A rental firm hires out cleaning machines to shops, stations and hospitals. It needs an autonomous floor scrubber: a robot that wets, scrubs and dries hard indoor floors by itself, among people, and returns to its dock to charge. Customers' staff only fill, empty and start it. Units change hands weekly. They are bumped, stepped on, rolled up van ramps and rinsed in a hurry, and depot staff must turn them round quickly. A dead unit must still be pushable.

The firm already owns the docks. Each has three sprung contacts in a column, 24 mm apart, the middle one 145 mm above the floor: plus on top, pilot in the middle, minus below. It supplies 25 A.

| Need | Target or limit |
|---|---|
| Volume | 120 a year |
| Water carried | 30 kg |
| Supply and running time | 24 V, 600 W average, 2 h |
| Cleaning rate | at least 800 m²/h |
| Doorway | 800 mm clear |
| Storage bay | 1000 mm long, 950 mm high |
| Mass, filled | at most 170 kg |
| Wet ramp | 7°: climb, and hold with power off |
| Push on a person it touches | at most 100 N |
| Open stairs | stops before a wheel goes over |
| Foot on what trails behind | 700 N, no lasting bend |
| Brushes and wiping blades | changed without tools |
| Stop functions | ISO 13849-1, PL d |
| Cost | at most $9,000 a robot to build; at most $60,000 of tooling |

**Design reasoning**

### What the floor and the depot ask for

I size the ramp for 8°, a degree over the brief. At the mass limit it pulls with 170 × 9.81 × sin 8° = 232 N. The floor is wet, so I count on a friction of only 0.3. At a working speed of 0.6 m/s, 800 m²/h needs a path of 370 mm. Passes must overlap, so I aim well above that.

### Water beside water, battery below

One tank above the other would keep the weight central, but it needs two moulds and lifts the upper water high. I put two equal tanks side by side. Each is L-shaped: its front lies over the battery and its heel reaches down behind it. One rotational mould makes both, which suits the tooling limit. The price is that 30 kg can sit 148 mm off the middle, a heeling moment of 44 Nm.

### Two small brushes

One disc of 476 mm would take nearly all the 485 mm between nose and axle, and leave no room for front casters. Two 240 mm discs, one 44 mm ahead of the other, take 284 mm. The stagger makes their tracks overlap by 4 mm, and the path is 476 mm wide.

Four parallel links keep the deck level. Its weight of about 13.5 kg and two springs of 35 to 47 N press the brushes down with 200 to 225 N. At a friction of 0.35 and a mean radius of 91 mm, that asks 3.6 Nm of each brush; the 150 W gearmotors give 5 Nm. The actuator hangs in a slot, so the deck follows the floor and the wear of the bristles.

### Keeping the tyres down without heeling

Two driven wheels in the middle turn the robot on the spot; a steered wheel would need more aisle. Independent wheel arms are the usual choice, but the casters stand only 160 mm apart. With about 430 N on them they resist 430 × 0.08 = 34 Nm of the 44, and the body would heel. So a cross bar joins both wheel carriers into one trailing frame, and the 540 mm track carries the roll.

Two springs of 325 N act 428 mm behind the pivot and the tyres 340 mm. With some 150 N of the frame's own weight, that puts 650 × 428 / 340 + 150 = 970 N on the tyres. Nose down, braking unloads a trailing wheel, so the hold is 0.3 × 970 / (1 + 0.3 × 155 / 340) = 256 N, against 232. Climbing loads the wheels, and the grip rises to about 337 N.

Each gearmotor gives 25 Nm, or 250 N at the tyre, so grip is the limit. A 1 Nm brake behind 40:1 holds 400 N a wheel. A lever under the lid opens both brakes for pushing; the force this takes with the brushes down is to be measured.

The reducer doesn't carry the wheel: a 20 mm axle runs in two 6004 bearings. With both springs fully pressed and all 1,370 N on one tyre, the axle sees 1,370 × 47 / 785 = 82 MPa, and the outer bearing 4.1 kN, under its static rating of about 5 kN. A wet sideways skid at that moment adds 0.3 × 1,370 × 100 / 24 = 1.7 kN and goes over it, so 6204 bearings, rated about 6.6 kN, must replace them. The carriers are sawn from aluminium bar, with the motor's pilot and the bearing seats bored in one holding.

### The front is the bumper

A pressure strip guards only the height at which it lies. I keep one at the foot for low things, and let the whole front float 25 mm on two slides against spring plungers, which push back with 40 to 70 N in all. Inductive switches trip after about 9 mm. The scanner's outer field has by then cut the speed to 0.2 m/s. Filled, the robot brakes at 256 / 143 = 1.8 m/s² and stops in 11 mm, which leaves 5 mm, or 25 ms, for the electronics.

The same slides let the front draw out 315 mm for brushes, fuses and plugs, so one mechanism serves safety and service.

Sonars look for glass. Drop sensors read the floor 250 mm ahead of the front casters. From 0.6 m/s, braking takes about 100 mm.

### Drying behind the tyres

The squeegee is 600 mm wide, so it covers the tyres' tracks, which end at 590. It trails on an upright pin and swings 25° each way in turns. Two small wheels carry it once the blades lie over by 3 mm. When it's raised, its hanger gives under a foot until these wheels stand on the floor.

A tight U-turn would leave a wet crescent, where people can slip. So before it turns, the robot shuts the water, lifts the brushes and runs on for 0.7 m, until the squeegee has dried all that they wetted. With the 0.16 m from nose to brushes, that leaves 0.7 + 0.16 = 0.86 m unscrubbed at the end of a lane. Two last passes along the wall, each 0.476 m wide, scrub all of it but the wall's edge and the corners.

A vacuum motor on the recovery tank's hatch draws air and water up a hose between the tanks. A basket under the inlet keeps litter from the drain. The drain hoses end below the full level, so each has a valve.

### Making 120 a year

An injection mould for one large cover could use up the tooling money. I vacuum-form the covers from ABS with 4 mm walls. That asks for draft and generous radii; openings are routed or drilled afterwards. Chassis, walls and shelf are laser-cut, bent and powder-coated steel, which needs no dies. The wet tools are mostly stainless. The gooseneck, a bent pipe with a sealing plug, is sintered in nylon because no cheap tool would release it.

Motors, actuators, battery, scanner, safety controller, slides, casters and valves are bought.

### Current and cables

The motor peaks sum to 2 × 18 + 2 × 19 + 14 + 2 × 3 = 94 A, under a 100 A main fuse. Electrics sit on an aluminium bulkhead that keeps the tanks' water from them. Cables pass sheet edges in grommets, and loops allow for the front's travel. Stop buttons, bumper, scanner fields and drop sensors reach the safety controller on two channels each.

### Building and turning round

The chassis is welded and coated first. Casters and squeegee arm follow, then the drive frame and brush deck, each built aside. Battery, walls, shelf and tanks go in from above, and the bulkhead from the front; front, sides, rear and lid close it.

Magnets hold the brushes and thumb screws the blades. The battery slides out through the arch in the left side wall once that side's cover, strap and leads are off.

### Check against the brief

- **Volume:** met; no process here needs more than 120 a year.
- **Water:** missed in use. The clean tank holds about 30 litres to the brim, but the recovery tank's float stops work at about 25. Both tanks must be 5 litres / 0.115 m² = 43 mm taller.
- **Running time:** to be tested. A battery of 50 Ah would give 24 × 50 / 600 = 2.0 h and leave nothing for ageing. To last when worn to 80%, it has 50 / 0.8 = 63 Ah, which is 2.5 h when new.
- **Cleaning rate:** met on straight runs, 0.476 × 0.6 × 3,600 = 1,030 m²/h, which leaves 22% for overlap, turns and the 0.7 m without scrubbing before each turn. Whether that suffices must be worked out for the shortest lanes.
- **Doorway and bay:** met; 696 mm wide, 849 high, 864 long, and under 920 with the squeegee swung. Taller tanks make it 892 high. Safety edges at the rear must fit within the 80 mm left in the bay, and those at the sides must leave play to steer within the 104 mm left in the doorway.
- **Mass:** met by estimate, 113 kg dry and 143 filled, or about 150 with larger tanks and the safety edges.
- **Ramp:** met along the slope at a friction of 0.3. At its foot the wheels drop up to 16 mm and the springs slacken, so that is to be tested. The bumper, 22 mm up and 120 mm ahead of the casters' treads, strikes van ramps steeper than about 10°: the buyer must state theirs, and it may have to sit higher.
- **Push on a person:** to be tested in front. Down a wet ramp only 256 / 150 − 9.81 × sin 8° = 0.34 m/s² is left for braking at 150 kg. From 0.2 m/s a stop would take 59 mm, more than the bumper's stroke, so down ramps the robot creeps at 0.05 m/s and stops in 4 mm. Only the computer sets this limit, so if it fails, the robot can still push a person too hard: a safe tilt sensor must set the limit in the wheel driver. Missed at the sides and rear, where nothing feels a touch and the tyres can push with over 250 N. Safety edges at foot and hip height must cover sides and rear, and give further than a stop takes.
- **Stairs:** to be tested forward, where 250 − 100 = 150 mm is left for the electronics, in reverse and in turns.
- **Foot:** met near the squeegee's middle, where a wheel bracket sees 117 MPa and yields at about 205. Missed at an end, 140 mm outside the wheel, where one bracket takes all of it and bends, and the M6 screw that stops the roll sees up to 700 × 140 / 32 = 3.1 kN. The same 98 Nm twist the swing arm with about 160 MPa of shear, and it yields at about 120. Brackets, stop, arm and its upright pin must all be sized for this.
- **Tool-free changes:** met; the 240 mm brushes pass the 315 mm opening.
- **Dock:** met in pitch and height. The buyer must confirm that its contacts press with under 40 N in all, or the front gives way.
- **PL d:** not shown on the level; category, MTTFd, diagnostic coverage and common-cause failures must be worked out for each stop function. Missed down ramps, where the bumper's stop needs a speed limit that only the computer sets.
- **Cost:** not costed; parts and tools must be priced. Formed covers, a shared tank mould and bent sheet serve it.
- **Rinsing:** not shown; spray can pass round the scanner to the electrics, so that gap needs a seal and then a spray test.

Two more weak spots stay open. The sides have no sensors or bumper. Empty, only about 140 N rests on the casters, so the body rocks over humps of more than about 5 mm; softer, longer wheel springs with the same force must cure that.

The model that follows lacks the safety edges, the tilt sensor, the stronger squeegee, the taller tanks, the larger bearings, the softer springs and the scanner's seal. Next, all before its release:

1. Fit the edges and the tilt sensor.
2. Strengthen the squeegee and its arm; change bearings and springs, and seal the scanner's gap.
3. Enlarge the tanks; redo mass and braking.
4. Settle the sums, prices, questions and tests still open above.

design.py (build123d, millimetres) builds the pieces and their assembly, and ends with product, the parts list, where each made piece names the folder of its shop programs. Its other words: bodies: what moves as one, the first standing still; joins: how the copies of a body hold; joints: a tree, each at 0 in the pose drawn; stops: copies that meet at the end of a range; loops: pins that close a linkage; followers: pushed along until they touch; rolls: how it runs on the floor; springs: their two ends; cables: drawn only; order: each copy with the way it comes from, and how far; show: about six seconds of the product at work; along: threaded on before the wire is fixed; yearly: how many are made in a year; spec: the ratings, loads, sizes and flows of such a product; drives: what moves each axis; tools: tool points with their payload. Part 1 of 6:

FILE: design.py
"""Autonomous floor scrubber. The nose points to -x, the left side to -y; the origin is on the floor between the drive wheels."""

from functools import cache
from math import asin, atan2, cos, degrees, hypot, radians, sin, sqrt, tan

from build123d import *


SIDES = (-1, 1)  # left, right
LOW = (Align.CENTER, Align.CENTER, Align.MIN)
HIGH = (Align.CENTER, Align.CENTER, Align.MAX)
FORE, AFT, LEFT, RIGHT, UP, DOWN = (-1, 0, 0), (1, 0, 0), (0, -1, 0), (0, 1, 0), (0, 0, 1), (0, 0, -1)

# Stock, bend radii and holes
PLATE, SHEET, GAUGE, THIN = 4.76, 2.66, 3.04, 1.52
BEND_R = {PLATE: 5, SHEET: 3, GAUGE: 4, THIN: 2}
CLEAR = {3: 3.4, 4: 4.5, 5: 5.5, 6: 6.6, 8: 9, 10: 10.5}
CLINCH = {4: (5.4, 7.9, 2), 5: (6.4, 8.7, 2), 6: (8.7, 11, 4)}  # self-clinching nuts: hole, body, height
GLUE, EDGE = 0.1, 0.5  # bond line; chamfers and lead-ins

# Skin
WALL = 4  # formed ABS covers
SKIRT_Z = 20
NOSE_X, NOSE_R, CHEEK_R, CHEEK_FROM = -485, 470, 250, 24.5  # the nose in plan: one wide arc and two cheeks
FRONT_FOOT_Z, SEAM_X = 56, -232
BROW_Z, BROW_SLOPE, SHOULDER_R = 567, 39, 7  # the slanted shoulder that the brow sits on
BROW_SET_IN, BAND_H, BAND_LEAN, BAND_SHIFT, BAND_R = 4, 42, 9, 16, 8
BROW_TAPE = (4, 0.8)  # the foam tape that seals and bonds the brow: width, thickness
BROW_LINE, BROW_ROUND = [(-500, 587), (-385, 695), (-275, 782), (-150, 797)], (900, 110)
PANEL_LINE, PANEL_APEX, PANEL_SPREAD, PANEL_BANK = [(-480, 646), (-272, 768), (-150, 784)], 165, 47, 35  # sunk panel: floor; its V on the shoulder, half angle, slope
SEAM_LINE, SEAM_ROUND = [(-293, 0), (-291, 120), (-276, 215), (SEAM_X, 350), (SEAM_X, 900)], (400, 400, -80)  # the seam strip's front edge
SEAM_W, STRIP_T, STRIP_LAP, STRIP_LIP, STRIP_TOP, LAP_TOP = 33, 2, 16, 5, 778, 742
SLOT_Z, SLOT_H, SLOT_HALF, SLOT_BACK, WINDOW_HALF = 233, 51, 314, -316, 64
DOCK_X, DOCK_Z, DOCK_H, DOCK_RAMP, DOCK_LIP_R = -462, 148, 108, 10, 7  # flat of the recess round the charging contacts
CONTACT_Z, CONTACT_PLATE, CONTACT, CONTACT_PITCH, CONTACT_SCREWS = 145, (86, 98, 4), (48, 14), 24, 30
PILLAR_L, PILLAR_HOLE = 12, 10.5  # a brass pillar takes the current from the back of each contact
SONARS = [(12.5, 413), (22.5, 526), (61, 522), (24, 120)]  # bearing off the nose, height; each on both sides
REAR_SONARS, REAR_SONAR_Z = (140, 220), 186  # y, on both sides of the rear cover
DROP_BEARINGS, DROP_INSET, DROP_HOLE, DROP_AIM = (14, 50), 17, 14, 30  # they look out through the slot at the floor, 250 ahead of the casters and 100 outside the tyres
PORT_D, HORN_MOUTH, HORN_THROAT, HORN_DEPTH, HORN_L, SONAR_D = 44, 40, 22, 15, 27, 25
EYE_Z, EYE_D, IR_Z, IR_W, IR_H = 526, 16, 397, 58, 18
UPPER_Y, UPPER_TAIL, UPPER_R = 348, 330, 130  # yellow upper body
LOWER_Y, LOWER_TAIL, LOWER_R = 333, 280, 90  # grey lower body
TAIL_SPLIT, TAIL_FOOT_Z, TAIL_TOP_Z, SEAM_GAP, ARCH = 283, 150, 689, 2, (220, 290, 50)  # rear cover; its arch: width, top, radius
VENT, VENT_Y, VENT_Z = (60, 10), 188, (659, 677)  # cooling air for the vacuum motor, beside the hinges
SWEEP = [((-400, -420), (-350, -440)), ((-262, -180), (-210, -195)), ((-224, 0), (-168, -5)), ((-208, 128), (-154, 122)), ((-178, 302), (-113, 272)),
         ((-102, 447), (-49, 387)), ((-10, 526), (36, 474)), ((95, 584), (121, 536))]  # bevel of the side frame: (x, z) of its crease and of its foot
SWEEP_CORNER = [(0, 622, 582), (22, 638, 598), (45, 645, 605), (68, 646, 606), (90, 646, 606)]  # on round the corner: angle, crease z, foot z
FRAME_EDGE = [(-152, 20), (-141, 120), (-121, 208), (-84, 311), (-21, 402), (48, 467), (129, 524), (190, 564), (240, 585), (290, 594)]
FRAME_TOP = [(-200, 765), (-160, 775), (-115, 778), (-20, 769), (82, 754), (186, 736), (330, 706)]
PANEL_LAP = 14  # the grey panel runs on under the yellow frame
NOTCH_X, NOTCH_R = 178, 30  # the skirt is cut away for the squeegee
RECESS_X, RECESS_W, RECESS_Z, RECESS_TOP = 149, 54, 138, 523
SHIELD, SHIELD_X = (74, 68), 180  # it keeps the wheel's spray from the recess
TROUGH_Z, TROUGH_DEPTH, TROUGH_RIM, TROUGH_WALL, TROUGH_DRAFT = 205, 41, 14, 3, 5
LID_FRONT, LID_REAR, LID_RIM_Z, LID_SLOPE = -198, 323, 692, 7  # its rim is a slanted plane, and its draft equals the slant
LID_GAP, LID_EDGE_R, LID_NOSE_R, LID_CROWN = 3, 20, 28, [(-230, 800), (50, 786), (340, 731)]
STOP_X, STOP_Y, BEACON_X, PANEL_HOLE = -80, 300, 50, 22.5  # 22.5: IEC 60947-5-1 panel hole
TOUCH_X, TOUCH = 255, (98, 81, 14)  # the operator's panel, on the lid's rear slope
HINGE_X, HINGE_Z, HINGE_Y, HINGE_SCREWS, LEAF_Z, POST_Z, LID_OPEN = 336, 718, 110, 30, 704, 675, 80
BACKER = (340, 20)  # a steel strip inside the lid spreads the hinges' friction torque
PULL_X, PULL, PULL_R = -135, (110, 36), 10  # recessed pull for four fingers
STAY_FACE, STAY_AT, STAY_BLOCK, STAY_L, STAY_Z = 312, (-175, 19), (90, 26), 325, 680  # lid stays: their seats' y, pivot in the lid, block, shut length, fixed pivot
STAY_BRACKET, STAY_SCREWS, STAY_SCREW_Y, SHOULDER_D, SHOULDER_L = (40, 36), 22, 290, 8, 16
BUMPER_Z, BUMPER_T, BUMPER_LIP, RAIL_T = 22, 10, 24, 2
BLOCK, BLOCK_HOLE, CHEEK_T, WASHER_T = (32, 36, 10), 23, 12, 1.2  # bonded fixing blocks
INSERT_D, INSERT_L, INSERT_DEPTH = 6, 6, 8  # heat-set M5 inserts and their blind holes
PEG_D, PEG_L, PEG_GAP = 6, 16, 4  # ISO 8752 pins: the side covers drop onto them, and they drive the brushes
TRIM_R = 8  # inside corners of routed edges

# Frame
CHASSIS_TOP = 227
CHASSIS_Z = CHASSIS_TOP - PLATE
HOSE_NOTCH, NOTCH_TRIM = (226, 82, 30), (2, 6, 105)  # the suction hose swings with the squeegee in this notch: root, half width, radius; its rubber trim: thickness, lap, half length
CHASSIS_EDGE = [(-428, 148), (-362, 252), (-270, 262), (-270, 306), (-245, 322), (112, 322), (112, 282), (186, 282), (186, 322), (230, 316), (272, 262), (272, HOSE_NOTCH[1]), HOSE_NOTCH[:2]]
BRIDGE_HALF, BRIDGE_W = 124, 80
CASTER_X, CASTER_Y, CASTER_H, CASTER_D, CASTER_TRAIL, CASTER_HOLES = (-385, 140), 80, 86, 63, 20, (48, 48)  # they swivel clear of the deck, and of the bumper's rail at the end of its stroke; a brush passes outside them
WALL_X, WALL_HALF, WALL_Y, WALL_TOP = -11, 226, 275, 652  # the two side walls
WALL_LEGS = dict(top=56, end=32, foot=35)
WALL_SHELF_SCREWS, WALL_END_Z, WALL_FLANGE_HOLE = (-190, -60, 60), (290, 555), 20
WALL_FOOT, WALL_FOOT_SCREW = (191, 216), 206  # a foot under each post, off the wall's middle: from, to; its M6 screw
WALL_BLOCKS, WALL_BRACES, BRACE_Y = 116, 199, 310
DOOR_W, DOOR_TOP = 280, 188  # the battery slides in and out through an arch in a side wall
BULKHEAD_X, BULKHEAD_HALF, BULKHEAD_TOP, BULKHEAD_LIP = WALL_X - WALL_HALF, 330, 736, 48
BULKHEAD_FACE = BULKHEAD_X - GAUGE
BULKHEAD_FOOT, BULKHEAD_FOOT_HALF, BULKHEAD_FEET = 28, 304, [(BULKHEAD_FACE - 17, side * 290) for side in SIDES]
SHELF_Z, SHELF_X, SHELF_LEG, SHELF_SCREW_Z = 450, (-230, 80), 34, 430
BRACE_FRONT, BRACE_TOP, BRACE_HALF, STRAP_W = 172, 687, 150, 30
PANEL_BLOCK_X, REAR_BLOCK_Y = (-105, 85), 170
PORT_X, PORT_Y, PORT_SLOT = -165, 215, (60, 24)  # cable ways
CHASSIS_PORTS = [(PORT_X, side * PORT_Y) for side in SIDES]
LOW_PORT, MID_PORT, TOP_PORT = (PORT_Y, 305), (127, 399), (70, 690)
BULKHEAD_PORTS = [(side * y, z) for y, z in (LOW_PORT, MID_PORT, TOP_PORT) for side in SIDES]
FLOOR_SENSORS = [(212, side * 292) for side in SIDES]  # for reversing, at 0.2 m/s
FOOT_T, FOOT_SCREWS = 7.5, 36  # feet of the floor sensors and the valve
RELEASE_AT, RELEASE_SCREWS, RELEASE_SWING, RELEASE_HOLE, RELEASE_BUSH = (275, -58), 44, 80, (76, 76), (10, 6)  # the lever that opens both wheel brakes; where its cables pass the chassis; their grommets: hole, bore
LID_SWITCH_AT, LID_SWITCH, LID_SWITCH_SCREWS, MAGNET_UP = (-176, 200), (22, 26, 13), 36, 8  # on a tongue of the bulkhead's lip; its magnet sits so far above the lid's rim

# The whole front is the bumper: it floats on two slides, and with its latches open it draws out for brushes and electrics
BUMP, DRAW = 25, 315  # the switches trip after 9, and from 0.2 m/s on a wet floor the robot stops in 15 more
SLIDE_Z, SLIDE_FROM, SLIDE_L, SLIDE_H, SLIDE_T, SLIDE_WEB, SLIDE_BAR = 600, -244, 450, 35, 12.7, 3.5, (22, 8)
SLIDE_Y, TRACK_SCREWS = WALL_Y + SHEET, (-190, 0, 190)
BRACKET_Y, BRACKET_X, BRACKET_W, BRACKET_FOOT = SLIDE_Y + SLIDE_T, BULKHEAD_FACE - 5 - BUMP, 32, 280  # the heads of the bulkhead's screws end the stroke
TONGUE_H, SLIDE_WINDOW = 36, (41, 52)
FRONT_BLOCK_Y, FRONT_BLOCK_Z = BRACKET_Y + PLATE, (350, 632)
PLUNGER_Y, PLUNGER_SET, FINE_D = 318, 2, 12  # switches and plungers are M12 x 1
SWITCH_X, HOME_X, SWITCH_Y, SWITCH_L, SWITCH_GAP = -90, -52, 305, 42, 2  # over a flag's front end a switch sees a bump; over its rear end one sees the front drawn out. Two nuts set the gap to half their range
FLAG_X, FLAG_L, FLAG_W, FLAG_RISE, FLAG_SCREWS = (SWITCH_X + HOME_X) / 2, HOME_X - SWITCH_X + FINE_D, 18, 24, 34  # at rest the steel flag covers their whole faces
TONGUE_SCREWS = (-205, FLAG_X - FLAG_SCREWS / 2, FLAG_X + FLAG_SCREWS / 2)
CONTROLS_Z, RESET_Y, LATCH_Y, LATCH_CAM, CATCH_W = 685, 135, 272, (34, 16, 3), 14
HUB_AT, HUB_SIZE = 466, (130, 70, 20)  # where the front's leads meet: height; width, height, depth

# Drive axle: both wheels trail on one sprung frame, so that they carry the body's roll
TRACK, WHEEL_D, WHEEL_W, AXLE_D = 540, 200, 50, 20
TREAD_GROOVE, TREAD_PITCH, TREAD_NOTCHES = 3, 11, 24  # the tread sheds the water
AXLE_Z = WHEEL_D / 2
CARRIER, CARRIER_Y, CARRIER_TOP = (89, 76.2, 50.8), 190, 35  # length, height, depth; top above the axle
MOTOR_PILOT, MOTOR_PILOT_H, MOTOR_PCD, MOTOR_FLANGE = 50, 3, 70, 6  # 60 mm planetary flange
BEARING_D, BEARING_W, BEARING_GAP = 42, 12, 12  # 6004, seat H7
SEAL_D, SEAL_W, COLLAR_D, SEAL_LIP = 35, 7, 25, 2.8
BEARING_END = MOTOR_PILOT_H + 2 * BEARING_W + BEARING_GAP
WHEEL_FROM = (TRACK - WHEEL_W) / 2 - CARRIER_Y
SPIGOT_D, SPIGOT_FROM = 14, -30
AXLE_STEPS = [(SPIGOT_D - 0.02, SPIGOT_FROM, -1), (AXLE_D, -1, BEARING_END), (COLLAR_D, BEARING_END, WHEEL_FROM), (AXLE_D - 0.02, WHEEL_FROM, WHEEL_FROM + WHEEL_W - 0.5)]
CIRCLIP_D, CIRCLIP_T, CIRCLIP_GROOVE = 19, 1.2, 1.3  # DIN 471, 20 mm
KEYS = [(5, 20, -16, SPIGOT_D, 3), (6, 32, WHEEL_FROM + WHEEL_W / 2, AXLE_D, 3.5)]  # DIN 6885: width, length, middle, shaft, seat depth
TRAIL_X, TRAIL_Z, SUSPENSION = -340, 155, 2.7  # 16 at the wheels, which keeps them down at the foot of an 8 degree ramp
TRAIL_Y, TRAIL_W, TRAIL_H, TRAIL_ENDS, TRAIL_SCREWS = CARRIER_Y + CARRIER[2] / 2, CARRIER[2], 38, (-356, 110), 33
TRAIL_FOOT, TRAIL_LUG_W = AXLE_Z + CARRIER_TOP, 56
TRAIL_GAP = TRAIL_W + 3.4  # between the lugs: the arm, its bushes' flanges, and play for bends, welds and powder
CROSS_BAR, CROSS_Z, CROSS_SCREWS, CARRIER_THREAD = (25.4, 38.1), 74, (212, 231), 17  # with the wheels right up, its screws' heads pass under the guides' nuts
GUIDE_X, GUIDE_D, GUIDE_HEAD, GUIDE_HOLE, GUIDE_THREAD = 88, 12, 25, 17, 8
SEAT_Z = TRAIL_FOOT + GAUGE
GUIDE_SHOULDER = TRAIL_Z + (SEAT_Z - TRAIL_Z) / cos(radians(SUSPENSION)) + (GUIDE_X + GUIDE_HEAD / 2 - EDGE - TRAIL_X) * tan(radians(SUSPENSION)) - CHASSIS_Z
GUIDE_LOW = TRAIL_Z + (TRAIL_FOOT - TRAIL_Z) / cos(radians(SUSPENSION)) - (GUIDE_X + 12 - TRAIL_X) * tan(radians(SUSPENSION)) - CHASSIS_Z
GUIDE_STEPS = [(GUIDE_THREAD, GUIDE_LOW - 14, GUIDE_LOW), (GUIDE_D, GUIDE_LOW, GUIDE_SHOULDER), (GUIDE_HEAD, GUIDE_SHOULDER, 0)]
GUIDE_RELIEF, GUIDE_TAP = (6, 2.5), 15  # DIN 76, behind the thread
SPRING_OD, SPRING_WIRE, SPRING_COILS, SPRING_FREE = 36, 4, 10, 125
SPRING_L = CHASSIS_Z - SEAT_Z

# Brush deck
BRUSH_X, BRUSH_PITCH, BRUSH_D, BRISTLES, BRUSH_H, BRUSH_WEB = -187, 240, 240, 37, 57, 8
STAGGER = 22  # the left brush runs so far ahead of the deck's middle and the right one behind it, so that their tracks overlap: by 4 when new, by 1 when worn out
BRUSH_SKEW = degrees(asin(2 * STAGGER / BRUSH_PITCH))
BRUSH_Y = BRUSH_PITCH / 2 * cos(radians(BRUSH_SKEW))
BRUSH_BACK, GUTTER_R, GUTTER = 235, 52, (12, 5)  # the water falls into a gutter in each back, and through it inside the tufts
DECK_R, RIM_H, DECK_LIFT, LINK_L, LINK_W = 125, 51, 50, 120, 22
HANGER_W, HANGER_L, HANGER_SCREWS, LINK_HOLES, CLEVIS_HOLE = 80, 32, 14, (44, 84), 35
LUG_L, LUG_SCREWS = 42, (22, 28)
DECK_TOP = CHASSIS_Z - sum(LINK_HOLES) + DECK_LIFT / 2  # raised
BRISTLE_WEAR = 12  # the end of the stroke, which new brushes leave to the hanger's slot
DECK_H = DECK_TOP - DECK_LIFT + BRISTLE_WEAR  # above the floor at work
LINK_ANGLE = degrees(asin(DECK_LIFT / 2 / LINK_L))
LINK_X = BRUSH_X - LINK_L * cos(radians(LINK_ANGLE))
PIN_D, PIN_HOLE, PIN_HEAD, PIN_GROOVE, PIN_CLIP, PIN_TIP = 10, 10.2, (15, 3), (8, 1.3), 1, 3  # DIN 6799, size 8
PIVOT_BUSH_D, PIVOT_FLANGE, EYE_W = 12, (18, 1), 20
LINK_Y = HANGER_W / 2 + 0.2 + PIVOT_FLANGE[1]
LONG_GRIP = 2 * (LINK_Y + PLATE) + 0.4
SPACER_D, SPACER_L, ARM_SPACER_L = 16, 26.5, 30.5
BRUSH_MOTOR_D, BRUSH_PILOT, BRUSH_MOTOR_PCD, BRUSH_SHAFT = 76, 40, 60, 16
HUB_STEPS, HUB_PCD = [(39.8, -BRUSH_WEB, 0), (88, 0, 8), (36, 8, 18)], 68
MAGNET_D, BRUSH_RING = 10, (88, 2)  # three on its steel ring hold a brush with seven times its weight
HUB_Z = BRUSH_H - DECK_H  # below the deck's top
NOZZLE_X, NOZZLE_D, TEE_Y = BRUSH_X - STAGGER - GUTTER_R, 10, 68
NOZZLES = [(NOZZLE_X, -BRUSH_Y), (BRUSH_X + STAGGER, BRUSH_Y + GUTTER_R)]  # over the gutters, beside the gearboxes
SKIRT_L = DECK_H - GAUGE - RIM_H  # the splash skirt reaches the floor
ACTUATOR_D, ACTUATOR_L, ROD_D, ROD_L = 38, 172, 18, 140
HANGER_HOLE, FLOAT, FLOAT_SLOT = 45, 20, 10.6  # each actuator hangs in a slot, so that its tool follows the floor
HANGER_Z = SHELF_Z - SHEET - HANGER_HOLE
HOOK_Y, HOOK_GROOVE, HOOK_WEB, HANGER_PIN = 50, (7.5, 2.5), 12, [(PIN_D, -58, 58)]
CLIP_Y = HANGER_W / 2 + 0.2 + PIN_GROOVE[1] / 2
PRESS_OD, PRESS_WIRE, PRESS_COILS, PRESS_FREE = 15, 2, 63, 152  # two pull each pin down, 35 to 47 N each: with the deck's weight, 20 to 23 kg on the brushes
PRESS_Z = CHASSIS_Z - 0.7 - PRESS_WIRE / 2  # the lower hook rounds the web between two holes; a hooked spring's lengths are those between the middles of its hooks' wire
PRESS_L = HANGER_Z + (HOOK_GROOVE[0] + PRESS_WIRE) / 2 - PRESS_Z
RELIEF, RELIEF_L, SLEEVE_D = 13, 65, 10  # under a foot the squeegee's hanger gives, until its wheels stand on the floor
RELIEF_OD, RELIEF_WIRE, RELIEF_COILS, RELIEF_FREE = 18, 2.5, 14, 87  # 160 N each; the raised squeegee pulls with 250

# Squeegee, in its working place
ARM_X, ARM_Z, ARM_WEB_Z, ARM_PULL, SWING_X = -60, CHASSIS_Z - CLEVIS_HOLE, 157, (56, 183), 160  # the king pin stands so far aft that the squeegee's tips, swung and rolled, pass inside the side panels
CLEVIS_W = HANGER_W - 1  # the arm straddles it, with play for the bends of both
ARM_SIDE = [(-76, 203), (70, 198), (SWING_X + 25, 174)]
BLADE_X, SQUEEGEE_LIFT, SWING = 335, 40, 25
ARM_ANGLE = degrees(asin(SQUEEGEE_LIFT / (BLADE_X - ARM_X)))
ARM_PRESS = 3  # the actuator runs on so far after the blades land: they lie over by 3, then the wheels take the 50 N, with 7 in hand for dips
KING_D, BOSS_D, BOSS_H, KING_BUSH_D, KING_FLANGE = 16, 31, 26, 18, (24, 1)
SWING_TOP = ARM_WEB_Z - KING_FLANGE[1]
ROLL_X, ROLL_Z, ROLL, ROLL_STOP, PITCH_SET = 232, 112, 3, 32, 7  # the roll pin is set in a slot: 7 up or down pitch the blades by a degree
SWING_LINE, SWING_W, STOP_ARM, SPRING_ARM, ANCHOR_X = [(SWING_X - 68, SWING_TOP), (ROLL_X, SWING_TOP), (ROLL_X, ROLL_Z - ROLL_STOP - 11)], 80, 38, 58, SWING_X - 165
STOP_D, STOP_PLAY = 13, 0.6  # the head of an M8 screw, in a curved slot
BLADE_H, BLADE_T, BODY_T, BODY_HALF = 45, 3, 19.05, 300  # wider than the tyres
BACK_R, FACE_R, BODY_W = 650, 1350, 56
BACK_CENTRE = BLADE_X - BLADE_T - BACK_R
FACE_CENTRE = BLADE_X - BLADE_T - BODY_W - FACE_R
SUCTION_X, SUCTION_D, SUCTION_BORE, KNOB_Y = BLADE_X - BLADE_T - BODY_W / 2, 38, 32, 50  # for a hose of 38 bore
SUCTION_STEPS = [(SUCTION_D - 0.3, -8, 0), (44, 0, 5), (SUCTION_D, 5, 45)]
BLADES = dict(front=(FACE_CENTRE, FACE_R, -1, (55, 160, 255)), rear=(BACK_CENTRE, BACK_R, 1, (65, 190, 265)))  # centre x, radius, side, screws at y
BLADE_SCREW_Z, CLAMP_H, NOTCHES, NOTCH = BLADE_H - BODY_T / 2, 19, (90, 180, 260), (8, 6)
ROLLER_AT, ROLLER_D, LAY_OVER, ROLLER_SCREWS = (346, 162), 36, 3, [(279, 140), (305, 140)]  # support wheels; washers under their brackets set the lay-over
ROLLER_ARM = (116, 154)
CENTRING_OD, CENTRING_WIRE, CENTRING_COILS, CENTRING_FREE = 16, 2.5, 28, 97  # 100 N, and 140 at full swing: it overcomes the king pin's friction until within 6 degrees of the middle
POST_D, POST_THREAD = 8, 6  # the spring's anchor posts

# Tanks, water and air
TANK_Y, TANK_W, TANK_X, TANK_LEG, TANK_WALL, TANK_R = 148, 244, (-228, 272), 92, 5, 20
TANK_HEEL_R = 30  # clears the tips of the rear cover's screws
FUNNEL_X, FUNNEL_R, FUNNEL_H, FUNNEL_EDGE_R = 255, (68, 20), 110, 12  # hollows in the two heels make a funnel, in which the suction hose swings
TANK_H, TANK_STEP = WALL_TOP - 2 - CHASSIS_TOP, SHELF_Z - CHASSIS_TOP  # 30 litres
TANK_GUIDE, TANK_GUIDE_X, TANK_GUIDE_SCREWS = (170, 2 * TANK_Y - TANK_W - 2, 35), -65, 60  # between the tanks
BEAD_X, BEAD_R, BEAD_DEPTH = (-110, 40, 182), 60, 6  # they stiffen the sides
HATCH_X, HATCH, HATCH_R, HATCH_MOUTH, MOUTH_R = -78, (220, 192, 12), 30, (162, 134), 36
MOUTH_H, MOUTH_FLANGE, MOUTH_PLAY = 35, (7, 4), 0.5  # a deep collar, welded into the roof, keeps the gasket's seat flat; its flange: width, thickness
GASKET_LAND, GASKET_W, KNOB_DEPTH = 3.5, 12, 16
FOAM_T, FOAM_SET = 6, 4  # closed-cell EPDM, squeezed by a third against stops
FLOAT_BOSS = [(30, -9, 0), (38, 0, 5)]  # a spin-weld fitting
HATCH_KNOBS = [(HATCH_X + dx, dy) for dx in (-89, 89) for dy in (-75, 75)]
VACUUM_X, VACUUM_PCD, VACUUM_INLET = -102, 146, 45
EXHAUST_D, EXHAUST_BORE, EXHAUST_X, EXHAUST_HOLE = 35, 30, 196, 40  # the wet exhaust goes down between the tanks and out under the chassis
CUFF_D, CUFF_L, CUFF_ON = 46, 45, 30
FILLER_X, FILLER_D, FILLER_BORE, FILLER_THREAD, FILLER_H, CAP_ON = 150, 110, 102, (114, 4), 18, 13  # a screw neck over each sump: one fills, the other takes the dirty water in, and rinses
BASKET_D, BASKET_H, BASKET_WALL, BASKET_SLOT = 95, 180, 2, 3  # it hangs in that neck, and keeps hair and litter from the drain
NECK_PLUG, NECK_WALL, NUT_HOLE = [(FILLER_BORE - 0.6, -15.5, 0), (109, 0, 4)], 5, 94  # the gooseneck plugs the neck, under a ring nut
NECK_RING, NECK_GROOVE = (97, 3), (4.2, 2.4)  # O-ring: bore, cord; its groove: width, depth from the neck's bore
DRAIN_Y, DRAIN_BORE, DRAIN_D, DRAIN_HOSE_Y, DRAIN_TURN_Z, DRAIN_CAP = 190, 25, 32, 308, 200, (38, 440, 512)
TAP_Z, TAP_BORE, TAP_PLUG = 479, 19, 24  # each hose ends in a quarter-turn valve, as its mouth is below the full level
OUTLET_AT, OUTLET_D, OUTLET_HOLE = (215, 110), 7, 10
VALVE_AT, FLOAT_D, FLOAT_PITCH = (10, 110), 22, 1.5
FLOAT_AT = [(-170, 605), (134, 268)]  # (x, z) in the inner walls: recovery tank full, clean tank empty

# Electrics
CRADLE_Y, CRADLE_W, CRADLE_H, CRADLE_SCREWS = 60, 40, 45, 60
BATTERY, BATTERY_X, PAD, BATTERY_STRAP_W, BATTERY_FOOT = (172, 380, 168), -52, (160, 186, 12), 40, 42
STRAP_PAD, STRAP_HALF, STRAP_LAP = 40, BATTERY[1] / 2 + FOAM_SET, 50
SCANNER_X, SCANNER_W, SCANNER_HEAD, SCANNER_Z, SCANNER_TOP = -368, 76, 72, 290, 352
SCANNER_SCREWS, SCANNER_LEG, SCANNER_ARM = [(-26, 0), (20, -24), (20, 24)], 50, 70
UNITS = {  # on the bulkhead: middle (y, z), size (y, z, depth), power terminals, signal sockets
    "Fuse box": ((-152, 352), (190, 60, 32), 9, 2), "Charge diode": ((-215, 410), (70, 40, 24), 2, 0),
    "Contactor": ((0, 600), (76, 64, 56), 3, 1), "Converter": ((150, 352), (100, 60, 30), 0, 3),
    "Tool driver": ((-160, 485), (150, 100, 40), 5, 5), "Wheel driver": ((-160, 615), (150, 100, 40), 4, 5),
    "Safety relay": ((0, 480), (100, 100, 70), 0, 19), "Computer": ((165, 600), (180, 120, 55), 0, 5)}
EAR, EAR_T, SOCKET, TERMINAL = 8, 3, (12, 10, 6), (18, 18, 12)  # a terminal is shrouded, and takes one cable of up to 16 mm2
BOARD_AT, BOARD, BOARD_HOLES, STANDOFF_L = (165, 475), (140, 100, 1.6), (128, 88), 10
BOARD_PLUGS = {"front": (-30, 42), **{f"sonar {k + 1}": (7 + 14 * k, 42) for k in range(4)}, "supply": (-62, -18), "bus": (-62, 4),
               **{name: (-7 + 14 * k, -42) for k, name in enumerate(("float 1", "float 2", "valve", "beacon", "stop"))}}


# ---------------------------------------------------------------- sketches that several pieces use
def side_view(y=0):
    """A sketch plane with x and z as in the robot; its normal is -y."""
    return Plane.XZ.offset(-y)


def front_view(x=0):
    """A sketch plane with y and z as in the robot; its normal is +x."""
    return Plane.YZ.offset(x)


def at(point, way=UP, x_dir=None):
    """A place whose z points along way."""
    return Plane(point, x_dir=x_dir, z_dir=way).location


def rounded(points, radii):
    """A polygon whose corners have these radii (one for all, or one each)."""
    with BuildSketch() as shape:
        Polygon(*points, align=None)
        for corner, radius in zip(points, radii if isinstance(radii, (list, tuple)) else [radii] * len(points)):
            if radius:
                fillet(shape.vertices().sort_by_distance((*corner, 0))[0], radius)
    face = shape.sketch.face()
    return Sketch([face if face.normal_at().Z > 0 else -face])


def mirrored(half):
    return [*half, *[(x, -y) for x, y in half[::-1]]]


def bent(line, thick):
    """Section of a bent sheet: one face follows the line, and the metal lies to its left."""
    points = [Vector(p) for p in line]
    ways = [(b - a).normalized() for a, b in zip(points, points[1:])]
    far, near_r, far_r = [], [], []
    for point, a, b in zip(points, [ways[0], *ways], [*ways, ways[-1]]):
        far.append(point + Vector(0, 0, 1).cross(a + b) * (thick / (1 + a.dot(b))))
        turn = round(a.cross(b).Z, 6)
        near_r.append(turn and BEND_R[thick] + thick * (turn > 0))
        far_r.append(turn and BEND_R[thick] + thick * (turn < 0))
    return rounded([(p.X, p.Y) for p in points + far[::-1]], near_r + far_r[::-1])


def stepped(steps, edge=EDGE):
    """Half section of a shaft along z from its steps (diameter, from, to), with chamfers on its outer corners."""
    points = [(0, steps[0][1])]
    for k, (d, z0, z1) in enumerate(steps):
        r, before, after = d / 2, steps[k - 1][0] if k else 0, steps[k + 1][0] if k + 1 < len(steps) else 0
        points += [(r - edge, z0), (r, z0 + edge)] if edge and before < d else [(r, z0)]
        points += [(r, z1 - edge), (r - edge, z1)] if edge and after < d else [(r, z1)]
    return Plane.XZ * rounded([*points, (0, steps[-1][2])], 0)


def drill(d, *places, depth=12):
    """Holes in the piece that is being built, along the z of each place and depth to both sides of it."""
    with Locations(*places):
        Cylinder(d / 2, 2 * depth, mode=Mode.SUBTRACT)


def bore(d, z0, z1):
    """A hole along z through the piece that is being built, with a lead-in at each end."""
    half = [(0, z0), (d / 2 + EDGE, z0), (d / 2, z0 + EDGE), (d / 2, z1 - EDGE), (d / 2 + EDGE, z1), (0, z1)]
    revolve(Plane.XZ * rounded(half, 0), Axis.Z, mode=Mode.SUBTRACT)


def groove(d, width, middle):
    """A groove in the shaft that is being built."""
    with BuildSketch(Plane.XY.offset(middle)) as outline:
        Circle(d)
        Circle(d / 2, mode=Mode.SUBTRACT)
    extrude(outline.sketch, amount=width / 2, both=True, mode=Mode.SUBTRACT)


def circle(pcd, count, start=0):
    return [(pcd / 2 * cos(radians(start + k * 360 / count)), pcd / 2 * sin(radians(start + k * 360 / count))) for k in range(count)]


def corners(dx, dy):
    return [(i * dx / 2, j * dy / 2) for i in SIDES for j in SIDES]


# ---------------------------------------------------------------- the skin, from which the covers are cut
def nose_point(bearing, inset=0):
    """The point of the nose's outline whose normal stands so many degrees off straight ahead."""
    knee = radians(min(max(bearing, -CHEEK_FROM), CHEEK_FROM))
    reach, turn = NOSE_R - CHEEK_R, radians(bearing)
    return Vector(NOSE_X + NOSE_R - reach * cos(knee) - (CHEEK_R - inset) * cos(turn), reach * sin(knee) + (CHEEK_R - inset) * sin(turn))


def nose_plan(inset=0, back=0):
    """The nose from above, as far as x = back."""
    a, b, c, d, e, f, g = (nose_point(bearing, inset) for bearing in (-90, -60, -CHEEK_FROM, 0, CHEEK_FROM, 60, 90))
    with BuildSketch() as plan:
        with BuildLine():
            ThreePointArc(a, b, c)
            ThreePointArc(c, d, e)
            ThreePointArc(e, f, g)
            Polyline(g, (100, g.Y), (100, a.Y), a)
        make_face()
        with Locations((back, 0)):
            Rectangle(800, 800, align=(Align.MIN, Align.CENTER), mode=Mode.SUBTRACT)
    return plan.sketch


def tail_plan(half, tail, radius, inset=0, front=-330):
    """The body behind the seam from above."""
    return rounded(mirrored([(tail - inset, half - inset), (front, half - inset)]), [radius - inset, 0, 0, radius - inset])


def shoulder(lift=0):
    """The slanted plane between front cover and brow, raised square to itself."""
    slope = radians(BROW_SLOPE)
    return Plane((NOSE_X, 0, BROW_Z), x_dir=(cos(slope), 0, sin(slope)), z_dir=(-sin(slope), 0, cos(slope))).offset(lift)


def under(line, radii, inset):
    """Side view of what lies below a line with rounded knees, lowered by inset."""
    with BuildSketch() as view:
        add(rounded([(line[0][0], 400), *line, (line[-1][0], 400)], [0, 0, *radii, 0, 0]))
        if inset:
            offset(amount=-inset)
    return side_view() * view.sketch


def ahead_of_seam(shift=0):
    line = [(x + shift, z) for x, z in SEAM_LINE]
    return rounded([(-600, line[0][1]), *line, (-600, line[-1][1])], [0, 0, *(abs(r - shift) for r in SEAM_ROUND), 0, 0])


@cache
def nose_body(inset=0):
    out, ramp = 1.5 * (DOCK_X - NOSE_X), 1.5 * DOCK_RAMP
    recess = mirrored([(DOCK_X, DOCK_H / 2), (DOCK_X - out, DOCK_H / 2 + ramp)])
    with BuildPart() as body:
        extrude(nose_plan(inset), amount=1100, dir=UP)
        split(bisect_by=shoulder(-inset), keep=Keep.BOTTOM)
        fillet(body.faces().sort_by(Axis.Z)[-1].edges().filter_by(lambda e: e.center().X < -1), SHOULDER_R - inset)
        with BuildSketch(side_view()):
            add(Pos(0, DOCK_Z) * rounded(recess, [4, 0, 0, 4]))
            if inset:
                offset(amount=inset)
        extrude(amount=UPPER_Y, both=True, mode=Mode.SUBTRACT)
        fillet(body.edges().filter_by(GeomType.ELLIPSE).filter_by(lambda edge: edge.center().Z < SLOT_Z), DOCK_LIP_R - inset)
    return body.part


@cache
def brow_body(inset=0):
    rings = []
    for k in (-0.6, 2.6):  # below and above the bevelled band, which leans most at the nose
        with BuildPart() as column:
            extrude(Pos(k * BAND_SHIFT + 0.56 * inset, 0) * nose_plan(BROW_SET_IN + k * BAND_LEAN + 1.02 * inset, -100), amount=1200, dir=UP)
            split(bisect_by=shoulder(k * BAND_H * cos(radians(BROW_SLOPE))), keep=Keep.BOTTOM)
        rings.append(column.faces().sort_by(Axis.Z)[-1])
    spread, bank = radians(PANEL_SPREAD), radians(PANEL_BANK)
    with BuildPart() as sunk:
        for lift in (-10, 60):
            with BuildSketch(shoulder(lift)):
                apex = PANEL_APEX - (lift / tan(bank) + inset / sin(bank)) / sin(spread)
                add(rounded([(apex, 0), (420, (apex - 420) * tan(spread)), (420, (420 - apex) * tan(spread))], 0))
        loft(ruled=True)
        extrude(under(PANEL_LINE, BROW_ROUND[1:], inset), amount=2 * UPPER_Y, both=True, mode=Mode.SUBTRACT)
    with BuildPart() as body:
        loft(rings, ruled=True)
        extrude(under(BROW_LINE, BROW_ROUND, inset), amount=2 * UPPER_Y, both=True, mode=Mode.INTERSECT)
        top = body.faces().filter_by(lambda face: face.normal_at().Z > 0.6 and abs(face.center().Y) < 1)
        fillet([edge for edge in top.edges() if abs((edge @ 0.5).Y) > 1 or edge.geom_type != GeomType.LINE], BAND_R - inset)
        add(sunk.part, mode=Mode.SUBTRACT)
    return body.part


def corner_point(half, tail, radius, angle, z):
    return Vector(tail - radius + radius * sin(radians(angle)), radius - half - radius * cos(radians(angle)), z)


@cache
def sweep_body(inset=0):
    """All that lies inside the bevel which sweeps from the skirt up and round the tail."""
    pairs = [(Vector(a[0], -UPPER_Y, a[1]), Vector(b[0], -LOWER_Y - WALL, b[1])) for a, b in SWEEP]
    pairs += [(corner_point(UPPER_Y, UPPER_TAIL, UPPER_R, angle, high), corner_point(LOWER_Y + WALL, LOWER_TAIL + WALL, LOWER_R + WALL, angle, low)) for angle, high, low in SWEEP_CORNER]
    pairs += [tuple(Vector(p.X, y, p.Z) for p in pairs[-1]) for y in (-180, -120, -45)]
    pairs += [tuple(Vector(p.X, -p.Y, p.Z) for p in pair) for pair in pairs[::-1]]
    run = [0]
    for a, b in zip(pairs, pairs[1:]):
        run.append(run[-1] + (b[0] + b[1] - a[0] - a[1]).length / 2)
    rails = []
    for points in zip(*pairs):  # crease and foot, each moved in square to the bevel
        rail = Edge.make_spline(list(points), parameters=run)
        rails.append([p + (a - b).cross(rail.tangent_at(p)).normalized() * inset for p, (a, b) in zip(points, pairs)])
    inner, outer = ([b + (a - b) * k for a, b in zip(*rails)] for k in (-0.6, 1.25))
    levels = [[Vector(p.X, p.Y, -600) for p in inner], inner, outer, [Vector(p.X, p.Y, 900) for p in outer]]
    return Solid.make_loft([Wire([Edge.make_spline(points, parameters=run), Edge.make_line(points[-1], points[0])]) for points in levels], ruled=True)


@cache
def lower_body(inset=0):
    with BuildPart() as body:
        extrude(tail_plan(LOWER_Y, LOWER_TAIL, LOWER_R, inset), amount=850)
    return body.part


@cache
def tail_body(inset=0, proud=0):
    """Upper and lower body; proud: how far the lower one stands outside the grey panels."""
    with BuildPart() as body:
        extrude(tail_plan(UPPER_Y, UPPER_TAIL, UPPER_R, inset), amount=850)
        add(sweep_body(inset), mode=Mode.INTERSECT)
        add(lower_body(inset - proud))
    return body.part


LID = Plane((LID_REAR, 0, LID_RIM_Z), x_dir=(cos(radians(LID_SLOPE)), 0, -sin(radians(LID_SLOPE))), z_dir=(sin(radians(LID_SLOPE)), 0, cos(radians(LID_SLOPE))))


@cache
def lid_body(inset=0):
    """The lid on the plane of its rim, with the origin at the middle of its rear edge; a hollow runs on below the rim."""
    below = 3 * inset
    edge = inset / cos(radians(LID_SLOPE)) - below * tan(radians(LID_SLOPE))
    half, front = UPPER_Y - WALL - LID_GAP - edge, (LID_FRONT - LID_REAR) / cos(radians(LID_SLOPE)) + edge
    rear_r, nose_r = UPPER_R - WALL - LID_GAP - edge, LID_NOSE_R - edge
    crown = [(p.X, p.Z - inset) for p in (LID.to_local_coords(Vector(x, 0, z)) for x, z in LID_CROWN)]
    with BuildPart() as body:
        with BuildSketch(Plane.XY.offset(-below)):
            add(rounded(mirrored([(-edge, half), (front, half)]), [rear_r, nose_r, nose_r, rear_r]))
        extrude(amount=90, taper=LID_SLOPE)
        with BuildSketch(side_view()):
            with BuildLine():
                ThreePointArc(*crown)
                Polyline(crown[-1], (crown[-1][0], -20), (crown[0][0], -20), crown[0])
            make_face()
        extrude(amount=UPPER_Y, both=True, mode=Mode.INTERSECT)
        fillet(body.faces().sort_by(Axis.Z)[-1].edges(), LID_EDGE_R - inset)
    return body.part


@cache
def trough_body(inset=0):
    """The hose recess, seen from behind: z runs into the robot from the panel's inner face, y up."""
    grow = TROUGH_WALL - inset
    with BuildPart() as body:
        with BuildSketch():
            with Locations((0, RECESS_TOP + grow)):
                RectangleRounded(RECESS_W + 2 * grow, RECESS_TOP - TROUGH_Z + 40, TRIM_R + 4 + grow, align=(Align.CENTER, Align.MAX))
        extrude(amount=TROUGH_DEPTH + grow, taper=TROUGH_DRAFT)
        fillet(body.faces().sort_by(Axis.Z)[-1].edges(), 5 + grow)
    return body.part


def on_lid(x, y):
    """A place on the lid's crown, looking out."""
    crown = Edge.make_three_point_arc(*[(a, y, b) for a, b in LID_CROWN])
    way = Vector(x - crown.arc_center.X, 0, sqrt(crown.radius ** 2 - (x - crown.arc_center.X) ** 2))
    return at(crown.arc_center + way, way, RIGHT)


PORTS = [at(nose_point(side * bearing) + (0, 0, z), (-cos(radians(bearing)), side * sin(radians(bearing)), 0), UP) for bearing, z in SONARS for side in SIDES]
REAR_PORTS = [at((LOWER_TAIL, side * y, REAR_SONAR_Z), AFT, UP) for y in REAR_SONARS for side in SIDES]
DROPS = [Pos(nose_point(side * bearing, DROP_INSET)) * Rot(0, 0, 180 - side * bearing) for bearing in DROP_BEARINGS for side in SIDES]  # x looks out
VENTS = [(side * VENT_Y, z) for z in VENT_Z for side in SIDES]
PILLARS = [(0, k * CONTACT_PITCH) for k in (-1, 0, 1)]
CONTACT_HOLES = [(side * CONTACT_SCREWS / 2, k * CONTACT_PITCH) for k in (-1, 0, 1) for side in SIDES]
HINGE_HOLES = [side * HINGE_Y + k * HINGE_SCREWS / 2 for side in SIDES for k in SIDES]
STOP_PLACES, BEACON_PLACE = [on_lid(STOP_X, side * STOP_Y) for side in SIDES], on_lid(BEACON_X, 0)
PULL_PLACE, TOUCH_PLACE = on_lid(PULL_X, 0), on_lid(TOUCH_X, 0)
PULL_WINDOW, PULL_MIDDLE = (PULL[1] + 1, PULL[0] + 2 * GLUE, PULL_R), (LID.location.inverse() * PULL_PLACE * Pos(0, 0, -WALL / 2)).position
STAY_EYE = LID.from_local_coords((STAY_AT[0], 0, STAY_AT[1]))
STAY_FOOT = Vector(STAY_EYE.X - sqrt(STAY_L ** 2 - (STAY_EYE.Z - STAY_Z) ** 2), 0, STAY_Z)
HINGE = Vector(HINGE_X, 0, HINGE_Z)
STAY_STROKE = (HINGE + (STAY_EYE - HINGE).rotate(Axis.Y, LID_OPEN) - STAY_FOOT).length - STAY_L


# ---------------------------------------------------------------- covers
def make_front_cover():
    with BuildPart() as cover:
        add(nose_body())
        add(nose_body(WALL), mode=Mode.SUBTRACT)
        split(bisect_by=front_view(SEAM_X), keep=Keep.BOTTOM)
        split(bisect_by=Plane.XY.offset(FRONT_FOOT_Z))
        with BuildSketch(front_view(NOSE_X - 1)):
            with Locations((0, SLOT_Z + SLOT_H / 2)):
                RectangleRounded(2 * SLOT_HALF, SLOT_H, TRIM_R + 1)
            with Locations((0, IR_Z)):
                SlotOverall(IR_W, IR_H)
            with Locations((0, EYE_Z)):
                Circle(EYE_D / 2)
            with Locations([(y, CONTACT_Z + z) for y, z in CONTACT_HOLES]):
                Circle(CLEAR[4] / 2)
            with Locations([(y, CONTACT_Z + z) for y, z in PILLARS]):
                Circle(PILLAR_HOLE / 2)
        extrude(amount=300, mode=Mode.SUBTRACT)
        drill(PORT_D, *PORTS)
    return cover.part


def make_brow():
    """On the plane of its rim."""
    seat = shoulder().location.inverse()
    with BuildPart() as brow:
        add(seat * brow_body())
        add(seat * brow_body(WALL), mode=Mode.SUBTRACT)
        split(bisect_by=Plane.XY)
        split(bisect_by=front_view((SEAM_X - NOSE_X) / cos(radians(BROW_SLOPE))), keep=Keep.BOTTOM)
    return brow.part


def frame_outline():
    """The yellow side frame from the side."""
    with BuildSketch() as view:
        with BuildLine():
            Spline(*FRAME_EDGE)
            Polyline(FRAME_EDGE[-1], (UPPER_TAIL, FRAME_EDGE[-1][1]), FRAME_TOP[-1])
            Spline(*FRAME_TOP)
            Polyline(FRAME_TOP[0], (-320, FRAME_TOP[0][1]), (-320, SKIRT_Z), FRAME_EDGE[0])
        make_face()
        add(ahead_of_seam(SEAM_W), mode=Mode.SUBTRACT)
    return view.sketch


@cache
def make_left_frame():
    with BuildPart() as frame:
        add(tail_body(0, WALL))
        add(tail_body(WALL, WALL), mode=Mode.SUBTRACT)
        extrude(side_view(-TAIL_SPLIT) * frame_outline(), amount=100, dir=LEFT, mode=Mode.INTERSECT)
    return frame.part


def make_right_frame():
    with BuildPart() as frame:
        mirror(make_left_frame(), about=Plane.XZ)
    return frame.part


def recess_outline():
    half = RECESS_W / 2
    return rounded([(RECESS_X - half, RECESS_Z), (RECESS_X + half, RECESS_Z), (RECESS_X + half, RECESS_TOP), (RECESS_X - half, RECESS_TOP)], [half - 1, half - 1, TRIM_R + 1, TRIM_R + 1])


def panel_outline():
    """The grey side panel from the side."""
    seen = Edge.make_spline([Vector(p) for p in FRAME_EDGE])
    edge = [Vector(p) + Vector(UP).cross(seen.tangent_at(Vector(p))) * PANEL_LAP for p in FRAME_EDGE]
    edge[0] = Vector(edge[0].X, SKIRT_Z)
    with BuildSketch() as view:
        with BuildLine():
            Spline(*edge)
            Polyline(edge[-1], (edge[-1].X, TAIL_FOOT_Z), (NOTCH_X, TAIL_FOOT_Z), (NOTCH_X, SKIRT_Z), edge[0])
        make_face()
        fillet(view.vertices().sort_by_distance((NOTCH_X, TAIL_FOOT_Z, 0))[0], NOTCH_R)
        add(recess_outline(), mode=Mode.SUBTRACT)
    return view.sketch


@cache
def make_left_panel():
    with BuildPart() as panel:
        add(lower_body())
        add(lower_body(WALL), mode=Mode.SUBTRACT)
        extrude(side_view(-TAIL_SPLIT) * panel_outline(), amount=100, dir=LEFT, mode=Mode.INTERSECT)
    return panel.part

def make_right_panel():
    with BuildPart() as panel:
        mirror(make_left_panel(), about=Plane.XZ)
    return panel.part


def arch_outline():
    width, top, radius = ARCH
    return rounded([(-width / 2, 100), (width / 2, 100), (width / 2, top), (-width / 2, top)], [0, 0, radius, radius])


def make_rear_cover():
    with BuildPart() as cover:
        add(tail_body())
        add(tail_body(WALL), mode=Mode.SUBTRACT)
        with Locations((LOWER_TAIL, 0, TAIL_FOOT_Z)):
            Box(200, 2 * (TAIL_SPLIT - SEAM_GAP), TAIL_TOP_Z - TAIL_FOOT_Z, align=LOW, mode=Mode.INTERSECT)
        extrude(front_view(LOWER_TAIL) * arch_outline(), amount=10, both=True, mode=Mode.SUBTRACT)
        with BuildSketch(front_view(UPPER_TAIL)):
            with Locations(VENTS):
                SlotOverall(*VENT)
        extrude(amount=2 * WALL, both=True, mode=Mode.SUBTRACT)
        drill(PORT_D, *REAR_PORTS)
        drill(CLEAR[5], *[at((UPPER_TAIL, y, POST_Z), AFT) for y in HINGE_HOLES])
    return cover.part


def make_lid():
    seat = LID.location.inverse()
    with BuildPart() as lid:
        add(lid_body())
        add(lid_body(WALL), mode=Mode.SUBTRACT)
        drill(PANEL_HOLE, *[seat * place for place in (*STOP_PLACES, BEACON_PLACE, TOUCH_PLACE)], depth=6)
        with BuildSketch(Plane(PULL_MIDDLE)):
            RectangleRounded(*PULL_WINDOW)
        extrude(amount=8, both=True, mode=Mode.SUBTRACT)
        drill(CLEAR[5], *[seat * at((LID_REAR, y, LEAF_Z), AFT) for y in HINGE_HOLES], depth=6)
    return lid.part


def make_hinge_backer():
    with BuildPart() as backer:
        with BuildSketch():
            RectangleRounded(*BACKER, 4)
        extrude(amount=GAUGE)
        drill(CLEAR[5], *[(y, 0) for y in HINGE_HOLES])
    return backer.part


def make_hose_trough():
    with BuildPart() as trough:
        add(trough_body())
        with Locations((0, TROUGH_Z)):
            Box(RECESS_W + 2 * TROUGH_RIM, RECESS_TOP + TROUGH_RIM - TROUGH_Z, TROUGH_WALL, align=(Align.CENTER, Align.MIN, Align.MIN))
        add(trough_body(TROUGH_WALL), mode=Mode.SUBTRACT)
        split(bisect_by=Plane.XZ.offset(-TROUGH_Z), keep=Keep.BOTTOM)
    return trough.part


def make_recess_shield():
    with BuildPart() as shield:
        extrude(rounded(mirrored([(SHIELD[0], SHIELD[1] / 2), (0, SHIELD[1] / 2)]), [10, 0, 0, 10]), amount=WALL)
    return shield.part


STRIP_Y = UPPER_Y - WALL - GLUE


@cache
def make_left_strip():
    """Bonded under the side frame's edge; the front cover's cheek slides under its lip."""
    with BuildPart() as strip:
        with BuildSketch(side_view(-STRIP_Y)):
            add(ahead_of_seam(SEAM_W + STRIP_LAP))
            add(ahead_of_seam(-STRIP_LIP), mode=Mode.SUBTRACT)
            add(rounded([(-320, SKIRT_Z), (-150, SKIRT_Z), (-150, LAP_TOP), (LID_FRONT - 2, LAP_TOP), (LID_FRONT - 2, STRIP_TOP), (-320, STRIP_TOP)], 0), mode=Mode.INTERSECT)
        extrude(amount=STRIP_T, dir=RIGHT)
    return strip.part


def make_right_strip():
    with BuildPart() as strip:
        mirror(make_left_strip(), about=Plane.XZ)
    return strip.part


LID_SEAT_Z = LID_RIM_Z + (LID_REAR - LID_FRONT) * tan(radians(LID_SLOPE)) - 0.5
SEAL_FRONT, SEAL_BACK, SEAL_TOP = LID_FRONT - 6, LID_FRONT + 8, 789
SEAL_SECTION = [(SEAL_FRONT, BULKHEAD_TOP), (SEAL_BACK, BULKHEAD_TOP), (SEAL_BACK, LID_SEAT_Z), (LID_FRONT - 2, LID_SEAT_Z), (LID_FRONT + 3, SEAL_TOP),
                (SEAM_X - 14, SEAL_TOP), (SEAM_X - 14, SEAL_TOP - 2), (SEAL_FRONT, SEAL_TOP - 3)]
SEAL_HOLLOW = [(SEAL_FRONT + 3, BULKHEAD_TOP + 3), (SEAL_BACK - 3, BULKHEAD_TOP + 3), (SEAL_BACK - 3, LID_SEAT_Z - 3), (SEAL_FRONT + 3, LID_SEAT_Z - 3)]


def make_top_seal():
    """A hollow rubber profile: the lid rests on its bulb, and the brow slides under its lip."""
    with BuildPart() as seal:
        with BuildSketch(side_view()):
            add(rounded(SEAL_SECTION, 0))
            add(rounded(SEAL_HOLLOW, 0), mode=Mode.SUBTRACT)
        extrude(amount=STRIP_Y - STRIP_T - 1, both=True)
    return seal.part


def make_slot_floor():
    with BuildPart() as floor:
        with BuildSketch():
            add(nose_plan(WALL + GLUE, SLOT_BACK + WALL))
            with Locations((SLOT_BACK + WALL, 0)):  # clear of the link lugs' screws
                RectangleRounded(22 + 2 * BUMP, 48, 4, mode=Mode.SUBTRACT)
        extrude(amount=WALL, dir=UP)
    return floor.part


def make_slot_roof():
    with BuildPart() as roof:
        add(make_slot_floor())
        with BuildSketch():
            SlotCenterPoint((SCANNER_X + 50, 0), (SCANNER_X - BUMP, 0), SCANNER_HEAD + 6)
            with Locations(DROPS):
                Circle(DROP_HOLE / 2)
        extrude(amount=WALL, mode=Mode.SUBTRACT)
    return roof.part


def make_slot_wall():
    with BuildPart() as wall:
        Box(SLOT_HALF - WINDOW_HALF, SLOT_H, WALL, align=LOW)
    return wall.part


def make_cover_block():
    """Its face at x = 0 is bonded to a cover."""
    with BuildPart() as block:
        extrude(rounded(mirrored([(BLOCK[0], BLOCK[1] / 2), (0, BLOCK[1] / 2)]), [8, 0, 0, 8]), amount=BLOCK[2])
        drill(CLEAR[PEG_D], (BLOCK_HOLE, 0), depth=BLOCK[2])
    return block.part


def make_cheek_block():
    """Bonded into a cheek of the front cover; its face at y = 0 bears on a front bracket, and the origin is on its screw."""
    with BuildPart() as block:
        with BuildSketch():
            add(Pos(BRACKET_W / 2 - BRACKET_X, -FRONT_BLOCK_Y) * nose_plan(WALL + GLUE, BRACKET_X))
            with Locations((BRACKET_W / 2, 0)):
                Rectangle(BLOCK[1], 60, align=(Align.MAX, Align.MIN), mode=Mode.INTERSECT)
        extrude(amount=CHEEK_T / 2, both=True)
        drill(INSERT_D, at((0, 0, 0), LEFT), depth=INSERT_DEPTH)
    return block.part


BRACKET_HOLES = [(BRACKET_X - BRACKET_W / 2, z) for z in FRONT_BLOCK_Z] + [(x, SLIDE_Z) for x in TONGUE_SCREWS]
CATCH_X = BRACKET_X - CATCH_W


def make_front_bracket():
    """Flat, with x along the robot and y up: an upright for the cheek blocks, a catch for the latch, and a tongue for slide and flag."""
    front, low, high, knee, top = BRACKET_X - BRACKET_W, SLIDE_Z - TONGUE_H / 2, SLIDE_Z + TONGUE_H / 2, FRONT_BLOCK_Z[1] + 10, CONTROLS_Z + 9
    end = FLAG_X + FLAG_L / 2
    outline = [(front, BRACKET_FOOT), (BRACKET_X, BRACKET_FOOT), (BRACKET_X, low), (end, low), (end, high), (BRACKET_X, high), (BRACKET_X, top), (CATCH_X, top), (CATCH_X, knee), (front, knee)]
    with BuildPart() as bracket:
        extrude(rounded(outline, [4, 2, 4, 4, 4, 4, 3, 1, 4, 4]), amount=PLATE)
        drill(CLEAR[5], *BRACKET_HOLES)
    return bracket.part


def make_bumper_flag():
    """The switches' steel target. Its face at y = 0 lies on the tongue, and its screws are at z = 0."""
    with BuildPart() as flag:
        extrude(front_view() * bent([(FLAG_W, FLAG_RISE), (0, FLAG_RISE), (0, -10)], THIN), amount=FLAG_L / 2, both=True)
        fillet(flag.edges().filter_by(Axis.Y).group_by(Axis.Z)[0], 4)
        drill(CLEAR[5], *[at((side * FLAG_SCREWS / 2, 0, 0), RIGHT) for side in SIDES])
    return flag.part


def stay_section():
    """The stay block across, as (up, inward): its back leans with the lid's side wall."""
    wall = UPPER_Y - WALL - LID_GAP - (WALL + GLUE) / cos(radians(LID_SLOPE))
    half = STAY_BLOCK[1] / 2
    return [(-half, 0), *[(up, STAY_FACE - wall + (STAY_AT[1] + up) * tan(radians(LID_SLOPE))) for up in (-half, half)], (half, 0)]


STAY_INSERT = (7, 12)


def make_stay_block():
    with BuildPart() as block:
        extrude(front_view() * rounded(stay_section(), 0), amount=STAY_BLOCK[0] / 2, both=True)
        drill(STAY_INSERT[0], (0, 0), depth=UPPER_Y - STAY_FACE)
    return block.part


HORN_STEPS, SONAR_SEAT = [(PORT_D - 2 * GLUE, -HORN_L, 0)], HORN_DEPTH + 2


def make_sonar_horn():
    with BuildPart() as horn:
        revolve(stepped(HORN_STEPS), Axis.Z)
        Cone(HORN_THROAT / 2, HORN_MOUTH / 2, HORN_DEPTH, align=HIGH, mode=Mode.SUBTRACT)
        Cylinder(HORN_THROAT / 2, HORN_L, align=HIGH, mode=Mode.SUBTRACT)
        with Locations((0, 0, -SONAR_SEAT)):
            Cylinder(SONAR_D / 2 + GLUE / 2, HORN_L, align=HIGH, mode=Mode.SUBTRACT)
    return horn.part


def make_contact_plate():
    with BuildPart() as plate:
        with BuildSketch():
            RectangleRounded(*CONTACT_PLATE[:2], 18)
        extrude(amount=CONTACT_PLATE[2])
        drill(CLEAR[4], *CONTACT_HOLES)
        drill(PILLAR_HOLE, *PILLARS)
    return plate.part


def make_contact():
    with BuildPart() as contact:
        with BuildSketch():
            RectangleRounded(*CONTACT, 4)
        extrude(amount=PLATE)
        drill(4, *[(side * CONTACT_SCREWS / 2, 0) for side in SIDES])
        drill(5, (0, 0))
    return contact.part


# ---------------------------------------------------------------- frame
CASTERS = [(x, side * CASTER_Y) for x in CASTER_X for side in SIDES]
GUIDES = [(GUIDE_X, side * TRAIL_Y) for side in SIDES]
WALL_FEET = [(WALL_X + k * WALL_FOOT_SCREW, side * (WALL_Y + WALL_FLANGE_HOLE)) for side in SIDES for k in SIDES]
PANEL_BLOCK_Y, FRAME_BLOCK_Y = LOWER_Y - WALL - BLOCK_HOLE, UPPER_Y - WALL - BLOCK_HOLE
REAR_BLOCK_X = LOWER_TAIL - WALL - BLOCK_HOLE
BATTERY_SCREWS = [(BATTERY_X, side * (STRAP_HALF + 24)) for side in SIDES]
CRADLE_FIXINGS = [(BATTERY_X + x, y) for x, y in corners(2 * CRADLE_SCREWS, 2 * CRADLE_Y)]


def pair(x, y, dx=0, dy=0):
    return [(x + side * dx, y + side * dy) for side in SIDES]


LIFT_X = (BRUSH_X, ARM_PULL[0])
LUG_FIXINGS = [(LINK_X + x, y) for x, y in corners(*LUG_SCREWS)] + pair(ARM_X, 0, dy=HANGER_SCREWS)
PEGS = [p for x in PANEL_BLOCK_X for p in pair(x, 0, dy=PANEL_BLOCK_Y)]
STAY_FIXINGS = [(STAY_FOOT.X + dx, STAY_SCREW_Y) for dx in (-STAY_SCREWS / 2, STAY_SCREWS / 2)]


def chassis_outline():
    radii = [8] * (len(CHASSIS_EDGE) - 2) + [15, HOSE_NOTCH[2]]
    return rounded(mirrored(CHASSIS_EDGE), radii + radii[::-1])
